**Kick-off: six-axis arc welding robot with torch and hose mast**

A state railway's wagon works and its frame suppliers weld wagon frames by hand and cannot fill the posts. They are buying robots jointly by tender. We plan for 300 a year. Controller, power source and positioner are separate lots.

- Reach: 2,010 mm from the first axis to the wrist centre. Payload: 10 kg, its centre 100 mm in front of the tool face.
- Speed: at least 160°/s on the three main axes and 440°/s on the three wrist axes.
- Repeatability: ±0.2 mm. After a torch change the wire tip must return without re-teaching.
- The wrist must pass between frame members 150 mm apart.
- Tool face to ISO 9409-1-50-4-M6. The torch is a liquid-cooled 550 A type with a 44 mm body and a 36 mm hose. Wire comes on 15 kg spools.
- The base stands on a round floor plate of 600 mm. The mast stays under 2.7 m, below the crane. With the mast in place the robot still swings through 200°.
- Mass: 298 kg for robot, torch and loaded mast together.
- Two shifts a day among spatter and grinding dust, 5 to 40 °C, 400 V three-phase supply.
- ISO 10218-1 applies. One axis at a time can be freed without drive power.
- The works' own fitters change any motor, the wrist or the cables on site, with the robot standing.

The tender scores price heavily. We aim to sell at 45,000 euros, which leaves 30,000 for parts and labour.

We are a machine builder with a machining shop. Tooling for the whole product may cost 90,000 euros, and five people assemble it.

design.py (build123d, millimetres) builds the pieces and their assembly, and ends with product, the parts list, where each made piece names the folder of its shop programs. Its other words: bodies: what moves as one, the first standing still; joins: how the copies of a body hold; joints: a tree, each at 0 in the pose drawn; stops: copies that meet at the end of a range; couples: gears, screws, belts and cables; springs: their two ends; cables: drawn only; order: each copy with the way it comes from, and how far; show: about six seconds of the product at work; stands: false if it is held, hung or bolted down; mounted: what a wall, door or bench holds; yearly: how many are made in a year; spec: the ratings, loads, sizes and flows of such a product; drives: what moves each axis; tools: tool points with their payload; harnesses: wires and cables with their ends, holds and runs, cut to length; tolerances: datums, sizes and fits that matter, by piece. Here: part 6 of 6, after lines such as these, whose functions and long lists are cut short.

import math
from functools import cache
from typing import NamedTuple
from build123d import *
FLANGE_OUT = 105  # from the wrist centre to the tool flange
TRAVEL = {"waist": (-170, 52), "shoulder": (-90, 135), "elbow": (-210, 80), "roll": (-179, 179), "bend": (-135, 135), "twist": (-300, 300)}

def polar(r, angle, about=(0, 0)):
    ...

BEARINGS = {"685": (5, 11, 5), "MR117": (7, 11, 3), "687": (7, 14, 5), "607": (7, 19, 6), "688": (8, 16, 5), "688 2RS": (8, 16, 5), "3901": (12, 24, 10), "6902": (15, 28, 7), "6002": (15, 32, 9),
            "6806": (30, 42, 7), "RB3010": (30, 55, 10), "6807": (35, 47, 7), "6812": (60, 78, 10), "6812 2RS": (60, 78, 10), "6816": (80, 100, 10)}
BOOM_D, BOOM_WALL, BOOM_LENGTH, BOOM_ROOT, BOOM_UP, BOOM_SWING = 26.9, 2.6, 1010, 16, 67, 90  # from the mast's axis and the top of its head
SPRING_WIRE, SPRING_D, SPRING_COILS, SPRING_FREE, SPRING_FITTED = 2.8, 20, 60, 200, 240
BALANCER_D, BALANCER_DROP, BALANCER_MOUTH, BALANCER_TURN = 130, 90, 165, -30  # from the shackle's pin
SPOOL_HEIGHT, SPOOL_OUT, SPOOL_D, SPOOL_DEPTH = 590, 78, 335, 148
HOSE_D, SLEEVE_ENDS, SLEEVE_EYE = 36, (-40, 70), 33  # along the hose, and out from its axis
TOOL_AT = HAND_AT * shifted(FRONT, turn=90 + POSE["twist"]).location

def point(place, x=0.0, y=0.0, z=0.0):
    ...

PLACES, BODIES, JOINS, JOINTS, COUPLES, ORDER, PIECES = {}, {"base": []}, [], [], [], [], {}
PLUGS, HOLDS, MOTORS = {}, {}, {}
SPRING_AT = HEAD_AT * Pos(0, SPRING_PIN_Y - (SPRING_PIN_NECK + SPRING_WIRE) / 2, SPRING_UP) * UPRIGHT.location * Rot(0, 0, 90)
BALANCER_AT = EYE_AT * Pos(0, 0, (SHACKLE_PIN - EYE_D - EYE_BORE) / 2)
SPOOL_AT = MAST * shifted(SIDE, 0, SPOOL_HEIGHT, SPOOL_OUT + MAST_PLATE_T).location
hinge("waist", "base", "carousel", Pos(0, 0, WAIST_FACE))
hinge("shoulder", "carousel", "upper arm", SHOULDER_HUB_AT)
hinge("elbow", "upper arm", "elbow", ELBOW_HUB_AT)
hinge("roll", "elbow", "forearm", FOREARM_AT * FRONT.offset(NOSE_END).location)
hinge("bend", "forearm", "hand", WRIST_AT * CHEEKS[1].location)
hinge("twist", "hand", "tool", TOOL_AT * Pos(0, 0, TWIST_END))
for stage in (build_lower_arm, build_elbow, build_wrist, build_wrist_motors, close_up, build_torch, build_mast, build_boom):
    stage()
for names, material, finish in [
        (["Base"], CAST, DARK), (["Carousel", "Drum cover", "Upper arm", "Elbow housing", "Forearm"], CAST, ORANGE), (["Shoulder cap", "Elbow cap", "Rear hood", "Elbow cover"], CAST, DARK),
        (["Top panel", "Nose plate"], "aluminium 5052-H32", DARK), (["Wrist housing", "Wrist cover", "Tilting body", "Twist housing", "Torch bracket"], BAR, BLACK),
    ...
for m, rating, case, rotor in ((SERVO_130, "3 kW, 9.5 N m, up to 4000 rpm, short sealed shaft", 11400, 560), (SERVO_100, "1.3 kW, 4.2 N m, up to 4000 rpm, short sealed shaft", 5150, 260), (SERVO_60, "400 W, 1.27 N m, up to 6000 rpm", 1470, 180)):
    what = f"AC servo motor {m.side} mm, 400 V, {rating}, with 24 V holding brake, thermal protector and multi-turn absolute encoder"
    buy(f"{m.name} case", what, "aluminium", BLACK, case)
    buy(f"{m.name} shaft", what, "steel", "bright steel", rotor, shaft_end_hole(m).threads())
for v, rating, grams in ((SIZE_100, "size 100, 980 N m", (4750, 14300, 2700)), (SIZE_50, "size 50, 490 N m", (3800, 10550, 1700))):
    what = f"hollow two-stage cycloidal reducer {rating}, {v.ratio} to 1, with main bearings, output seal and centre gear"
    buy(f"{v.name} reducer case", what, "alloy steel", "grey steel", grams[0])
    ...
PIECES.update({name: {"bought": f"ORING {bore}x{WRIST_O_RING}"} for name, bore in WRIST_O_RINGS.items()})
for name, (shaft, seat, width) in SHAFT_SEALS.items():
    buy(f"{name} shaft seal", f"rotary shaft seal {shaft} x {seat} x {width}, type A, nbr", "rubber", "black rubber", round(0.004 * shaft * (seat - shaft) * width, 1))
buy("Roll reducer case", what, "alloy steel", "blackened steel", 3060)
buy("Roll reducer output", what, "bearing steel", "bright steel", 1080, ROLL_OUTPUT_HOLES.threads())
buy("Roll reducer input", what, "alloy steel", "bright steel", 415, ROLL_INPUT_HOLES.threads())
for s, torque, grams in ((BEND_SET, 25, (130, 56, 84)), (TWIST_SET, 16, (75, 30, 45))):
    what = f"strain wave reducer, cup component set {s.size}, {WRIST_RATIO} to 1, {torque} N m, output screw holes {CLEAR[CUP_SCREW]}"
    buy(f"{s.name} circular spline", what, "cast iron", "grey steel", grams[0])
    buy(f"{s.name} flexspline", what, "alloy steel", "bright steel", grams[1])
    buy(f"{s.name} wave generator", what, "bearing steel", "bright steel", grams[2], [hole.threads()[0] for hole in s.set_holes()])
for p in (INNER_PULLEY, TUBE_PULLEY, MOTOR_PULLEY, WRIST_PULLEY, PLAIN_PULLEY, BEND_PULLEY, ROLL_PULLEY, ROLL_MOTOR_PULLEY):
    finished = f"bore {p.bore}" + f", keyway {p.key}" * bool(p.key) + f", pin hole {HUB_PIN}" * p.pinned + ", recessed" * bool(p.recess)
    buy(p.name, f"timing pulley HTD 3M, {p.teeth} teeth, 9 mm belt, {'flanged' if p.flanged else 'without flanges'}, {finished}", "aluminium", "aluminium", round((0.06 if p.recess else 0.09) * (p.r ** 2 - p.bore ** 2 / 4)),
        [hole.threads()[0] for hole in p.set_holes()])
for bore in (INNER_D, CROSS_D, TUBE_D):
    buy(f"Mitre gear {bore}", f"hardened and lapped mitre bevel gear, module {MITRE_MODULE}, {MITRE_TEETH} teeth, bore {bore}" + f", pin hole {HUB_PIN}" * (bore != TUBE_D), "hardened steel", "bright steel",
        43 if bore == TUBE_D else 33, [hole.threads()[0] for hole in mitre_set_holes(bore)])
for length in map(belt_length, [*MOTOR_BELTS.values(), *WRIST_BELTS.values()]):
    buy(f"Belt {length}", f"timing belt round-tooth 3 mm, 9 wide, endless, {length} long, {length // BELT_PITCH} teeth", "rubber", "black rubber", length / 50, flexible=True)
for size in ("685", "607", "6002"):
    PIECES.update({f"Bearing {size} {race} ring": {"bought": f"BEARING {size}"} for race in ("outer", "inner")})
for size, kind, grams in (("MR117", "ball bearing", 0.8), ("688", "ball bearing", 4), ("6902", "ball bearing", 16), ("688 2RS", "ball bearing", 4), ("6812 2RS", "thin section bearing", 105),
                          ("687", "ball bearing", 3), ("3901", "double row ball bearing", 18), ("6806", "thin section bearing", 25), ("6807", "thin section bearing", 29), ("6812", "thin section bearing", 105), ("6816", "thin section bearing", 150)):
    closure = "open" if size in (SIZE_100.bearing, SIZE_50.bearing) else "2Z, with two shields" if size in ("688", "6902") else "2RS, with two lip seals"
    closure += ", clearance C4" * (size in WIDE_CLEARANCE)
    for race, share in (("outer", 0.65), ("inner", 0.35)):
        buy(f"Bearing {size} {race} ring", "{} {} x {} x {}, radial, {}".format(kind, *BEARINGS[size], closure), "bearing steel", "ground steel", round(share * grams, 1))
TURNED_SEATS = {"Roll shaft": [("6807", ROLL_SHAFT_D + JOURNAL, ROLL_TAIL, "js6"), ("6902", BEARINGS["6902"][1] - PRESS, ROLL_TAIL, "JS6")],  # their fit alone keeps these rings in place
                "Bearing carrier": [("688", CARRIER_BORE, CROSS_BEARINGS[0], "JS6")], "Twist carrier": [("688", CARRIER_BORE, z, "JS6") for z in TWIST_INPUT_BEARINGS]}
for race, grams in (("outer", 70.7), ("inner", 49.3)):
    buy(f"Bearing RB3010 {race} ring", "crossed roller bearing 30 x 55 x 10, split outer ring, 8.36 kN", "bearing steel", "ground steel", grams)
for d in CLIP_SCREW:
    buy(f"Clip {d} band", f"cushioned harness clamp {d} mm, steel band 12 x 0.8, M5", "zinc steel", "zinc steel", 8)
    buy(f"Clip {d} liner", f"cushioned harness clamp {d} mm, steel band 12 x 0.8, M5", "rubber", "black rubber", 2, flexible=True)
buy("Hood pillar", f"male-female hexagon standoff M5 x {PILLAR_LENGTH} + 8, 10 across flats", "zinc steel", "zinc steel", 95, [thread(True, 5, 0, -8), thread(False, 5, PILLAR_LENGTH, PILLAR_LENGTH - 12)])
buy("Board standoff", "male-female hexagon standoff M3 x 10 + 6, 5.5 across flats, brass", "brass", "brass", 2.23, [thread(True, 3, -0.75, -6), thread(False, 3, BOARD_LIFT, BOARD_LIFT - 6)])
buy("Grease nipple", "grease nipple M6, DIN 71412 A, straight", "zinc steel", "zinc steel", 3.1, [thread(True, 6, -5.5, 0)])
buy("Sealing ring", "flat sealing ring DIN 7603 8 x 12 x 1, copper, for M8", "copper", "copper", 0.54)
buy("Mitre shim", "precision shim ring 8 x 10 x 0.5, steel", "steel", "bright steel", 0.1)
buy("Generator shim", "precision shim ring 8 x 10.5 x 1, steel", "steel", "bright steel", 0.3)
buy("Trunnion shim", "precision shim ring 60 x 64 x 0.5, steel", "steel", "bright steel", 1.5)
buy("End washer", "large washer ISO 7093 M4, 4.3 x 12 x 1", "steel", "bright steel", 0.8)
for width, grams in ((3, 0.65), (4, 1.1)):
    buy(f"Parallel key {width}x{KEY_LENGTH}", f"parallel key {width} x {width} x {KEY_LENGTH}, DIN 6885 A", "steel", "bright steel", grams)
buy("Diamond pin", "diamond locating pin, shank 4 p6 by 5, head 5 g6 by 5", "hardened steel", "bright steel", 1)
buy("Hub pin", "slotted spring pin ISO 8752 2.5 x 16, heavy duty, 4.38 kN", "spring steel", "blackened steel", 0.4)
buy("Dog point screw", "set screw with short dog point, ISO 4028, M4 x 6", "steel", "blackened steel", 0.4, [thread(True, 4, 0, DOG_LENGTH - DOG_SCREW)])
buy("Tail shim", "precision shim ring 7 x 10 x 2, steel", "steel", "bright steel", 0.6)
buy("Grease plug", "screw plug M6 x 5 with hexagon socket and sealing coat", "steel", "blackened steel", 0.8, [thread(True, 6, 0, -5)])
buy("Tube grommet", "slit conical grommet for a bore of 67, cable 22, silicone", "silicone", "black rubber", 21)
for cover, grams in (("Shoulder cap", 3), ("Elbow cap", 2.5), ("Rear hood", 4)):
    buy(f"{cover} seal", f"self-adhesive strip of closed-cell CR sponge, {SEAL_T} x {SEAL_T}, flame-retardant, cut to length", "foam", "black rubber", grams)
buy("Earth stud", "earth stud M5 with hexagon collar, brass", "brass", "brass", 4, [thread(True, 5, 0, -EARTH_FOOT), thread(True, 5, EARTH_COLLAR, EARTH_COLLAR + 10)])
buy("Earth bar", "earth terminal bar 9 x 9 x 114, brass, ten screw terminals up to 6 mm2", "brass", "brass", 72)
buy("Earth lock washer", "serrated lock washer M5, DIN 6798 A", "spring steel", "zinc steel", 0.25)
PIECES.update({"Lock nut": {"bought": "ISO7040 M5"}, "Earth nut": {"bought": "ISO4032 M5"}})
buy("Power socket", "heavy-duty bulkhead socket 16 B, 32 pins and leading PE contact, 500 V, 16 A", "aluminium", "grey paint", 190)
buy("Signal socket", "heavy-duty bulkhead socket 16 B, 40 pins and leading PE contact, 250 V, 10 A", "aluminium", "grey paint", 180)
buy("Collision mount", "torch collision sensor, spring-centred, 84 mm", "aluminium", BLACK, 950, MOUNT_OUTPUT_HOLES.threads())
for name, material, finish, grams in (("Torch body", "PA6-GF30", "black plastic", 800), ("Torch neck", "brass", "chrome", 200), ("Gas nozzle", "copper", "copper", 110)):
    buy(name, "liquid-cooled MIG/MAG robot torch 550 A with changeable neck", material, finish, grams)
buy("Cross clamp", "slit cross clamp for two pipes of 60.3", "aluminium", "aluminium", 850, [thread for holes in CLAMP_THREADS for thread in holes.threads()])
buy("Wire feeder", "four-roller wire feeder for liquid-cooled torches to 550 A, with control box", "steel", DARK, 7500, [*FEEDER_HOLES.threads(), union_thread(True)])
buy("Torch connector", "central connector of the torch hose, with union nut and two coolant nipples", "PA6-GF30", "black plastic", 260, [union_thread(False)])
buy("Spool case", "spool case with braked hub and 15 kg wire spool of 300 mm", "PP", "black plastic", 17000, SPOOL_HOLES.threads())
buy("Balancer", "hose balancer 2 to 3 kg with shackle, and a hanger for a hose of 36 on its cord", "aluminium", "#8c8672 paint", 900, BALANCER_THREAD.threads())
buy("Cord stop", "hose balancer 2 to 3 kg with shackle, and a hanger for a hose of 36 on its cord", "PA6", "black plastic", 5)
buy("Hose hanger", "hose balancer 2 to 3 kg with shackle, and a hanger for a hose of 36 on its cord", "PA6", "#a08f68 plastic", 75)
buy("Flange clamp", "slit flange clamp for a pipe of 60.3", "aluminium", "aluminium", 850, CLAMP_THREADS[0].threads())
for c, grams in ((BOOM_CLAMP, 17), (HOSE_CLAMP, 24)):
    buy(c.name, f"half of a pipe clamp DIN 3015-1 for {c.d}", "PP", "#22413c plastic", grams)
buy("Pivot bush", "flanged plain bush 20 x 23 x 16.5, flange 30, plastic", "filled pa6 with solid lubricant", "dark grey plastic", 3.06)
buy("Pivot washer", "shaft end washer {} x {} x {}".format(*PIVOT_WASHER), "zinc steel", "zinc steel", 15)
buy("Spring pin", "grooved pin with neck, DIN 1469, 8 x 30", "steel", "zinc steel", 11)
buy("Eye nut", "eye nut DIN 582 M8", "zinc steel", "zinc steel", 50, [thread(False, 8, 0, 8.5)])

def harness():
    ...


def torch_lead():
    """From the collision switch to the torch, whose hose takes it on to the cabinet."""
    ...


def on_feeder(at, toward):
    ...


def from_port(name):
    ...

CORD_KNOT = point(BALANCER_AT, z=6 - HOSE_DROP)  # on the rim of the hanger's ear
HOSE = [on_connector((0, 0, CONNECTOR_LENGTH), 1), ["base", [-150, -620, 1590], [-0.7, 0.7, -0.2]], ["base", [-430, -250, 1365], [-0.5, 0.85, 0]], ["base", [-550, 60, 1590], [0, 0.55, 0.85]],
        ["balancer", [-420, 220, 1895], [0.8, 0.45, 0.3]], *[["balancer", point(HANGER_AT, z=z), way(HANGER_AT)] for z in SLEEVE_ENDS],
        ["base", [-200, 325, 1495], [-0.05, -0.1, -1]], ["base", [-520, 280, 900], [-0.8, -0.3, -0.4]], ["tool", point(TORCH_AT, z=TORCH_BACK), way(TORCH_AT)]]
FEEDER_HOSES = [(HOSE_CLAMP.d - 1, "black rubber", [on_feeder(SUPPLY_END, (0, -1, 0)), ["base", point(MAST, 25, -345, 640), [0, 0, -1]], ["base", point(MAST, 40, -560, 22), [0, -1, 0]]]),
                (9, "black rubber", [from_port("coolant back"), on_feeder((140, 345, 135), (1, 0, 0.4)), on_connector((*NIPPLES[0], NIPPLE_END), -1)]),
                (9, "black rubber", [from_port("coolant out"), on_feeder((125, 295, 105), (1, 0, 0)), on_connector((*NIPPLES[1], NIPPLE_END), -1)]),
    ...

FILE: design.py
product = {
    "name": "Six-axis arc welding robot",
    "yearly": 300,
    "pieces": PIECES,  # cap screws are class 12.9; all screws and set screws are set with thread locker, but for the earth studs and grease outlets
    "bodies": BODIES,
    "joins": JOINS,
    "joints": JOINTS,
    "couples": COUPLES,  # axis 4 also turns the inputs of 5 and 6, and 5 that of 6; the controller cancels this, and it is left out here
    "drives": [{"joint": axis, "by": MOTORS[axis], "rated": rated, "peak": peak, "speed": speed, "brake": True, **({"with": other} if other else {})} for axis, rated, peak, speed, other in (
        ("waist", 950, 2400, 184, None), ("shoulder", 950, 2400, 184, None), ("elbow", 425, 1200, 177, None), ("roll", 60, 180, 497, None), ("bend", 25, 56, 542, "roll"), ("twist", 16, 34, 528, "bend"))],
    "tools": [{"on": "Tool flange-1", "at": point(TOOL_AT, z=FLANGE_OUT), "payload_kg": 10}],
    "harnesses": [harness(), torch_lead()],
    "cables": [{"d": HOSE_D, "finish": "black rubber", "through": HOSE},  # the torch's own hose, with current, wire, gas, coolant and switch leads, as one cord
               {"d": 3, "finish": "steel", "through": [["balancer", point(BALANCER_AT, z=-BALANCER_MOUTH), [0, 0, -1]], ["balancer", CORD_KNOT, [0, 0, -1]]]},  # balancer cord
               *[{"d": d, "finish": finish, "through": through} for d, finish, through in FEEDER_HOSES],
               {"d": 12, "finish": "black plastic", "through": [from_port("wire"), on_feeder((290, -400, 40), (0, -0.83, -0.56)), ["base", point(SPOOL_AT, *polar(SPOOL_D / 2, 60), 80), [-0.5, 0, -0.87]]]}],  # wire conduit
    "stops": [{"joint": "boom", "at": side * BOOM_SWING, "between": ["Boom-1", f"Boom stop-{k}"]} for k, side in ((1, 1), (2, -1))],
    "springs": [{"copy": "Boom spring-1", "from": ["base", point(SPRING_AT)], "to": ["boom", point(SPRING_AT, z=SPRING_FITTED)]}],
    "tolerances": {piece: {"features": [{"at": [d / 2, 0, z + BEARINGS[size][2] / 2], "size": band} for size, d, z, band in seats]} for piece, seats in TURNED_SEATS.items()},
    "order": ORDER,
    "show": [{"move": {"waist": -45, "shoulder": -10, "elbow": -25, "roll": -100, "bend": 35, "twist": -20, "boom": 10}, "seconds": 1.5},
             {"move": {"waist": -45, "shoulder": 30, "elbow": -42, "roll": -100, "bend": 20, "twist": -60, "boom": 20}, "seconds": 1},
             {"move": {"waist": -5, "shoulder": 26, "elbow": -36, "roll": -190, "bend": 25, "twist": 60, "boom": 35}, "seconds": 2.5, "steady": True},
             {"move": dict.fromkeys([*TRAVEL, "boom"], 0), "seconds": 1.5}],
    "stands": False,
    "mounted": ["Base-1", "Mast foot-1"],  # on the floor's anchors, four M20 and four M16
    "spec": {"grams": 240000 + 3000 + 55000},
}
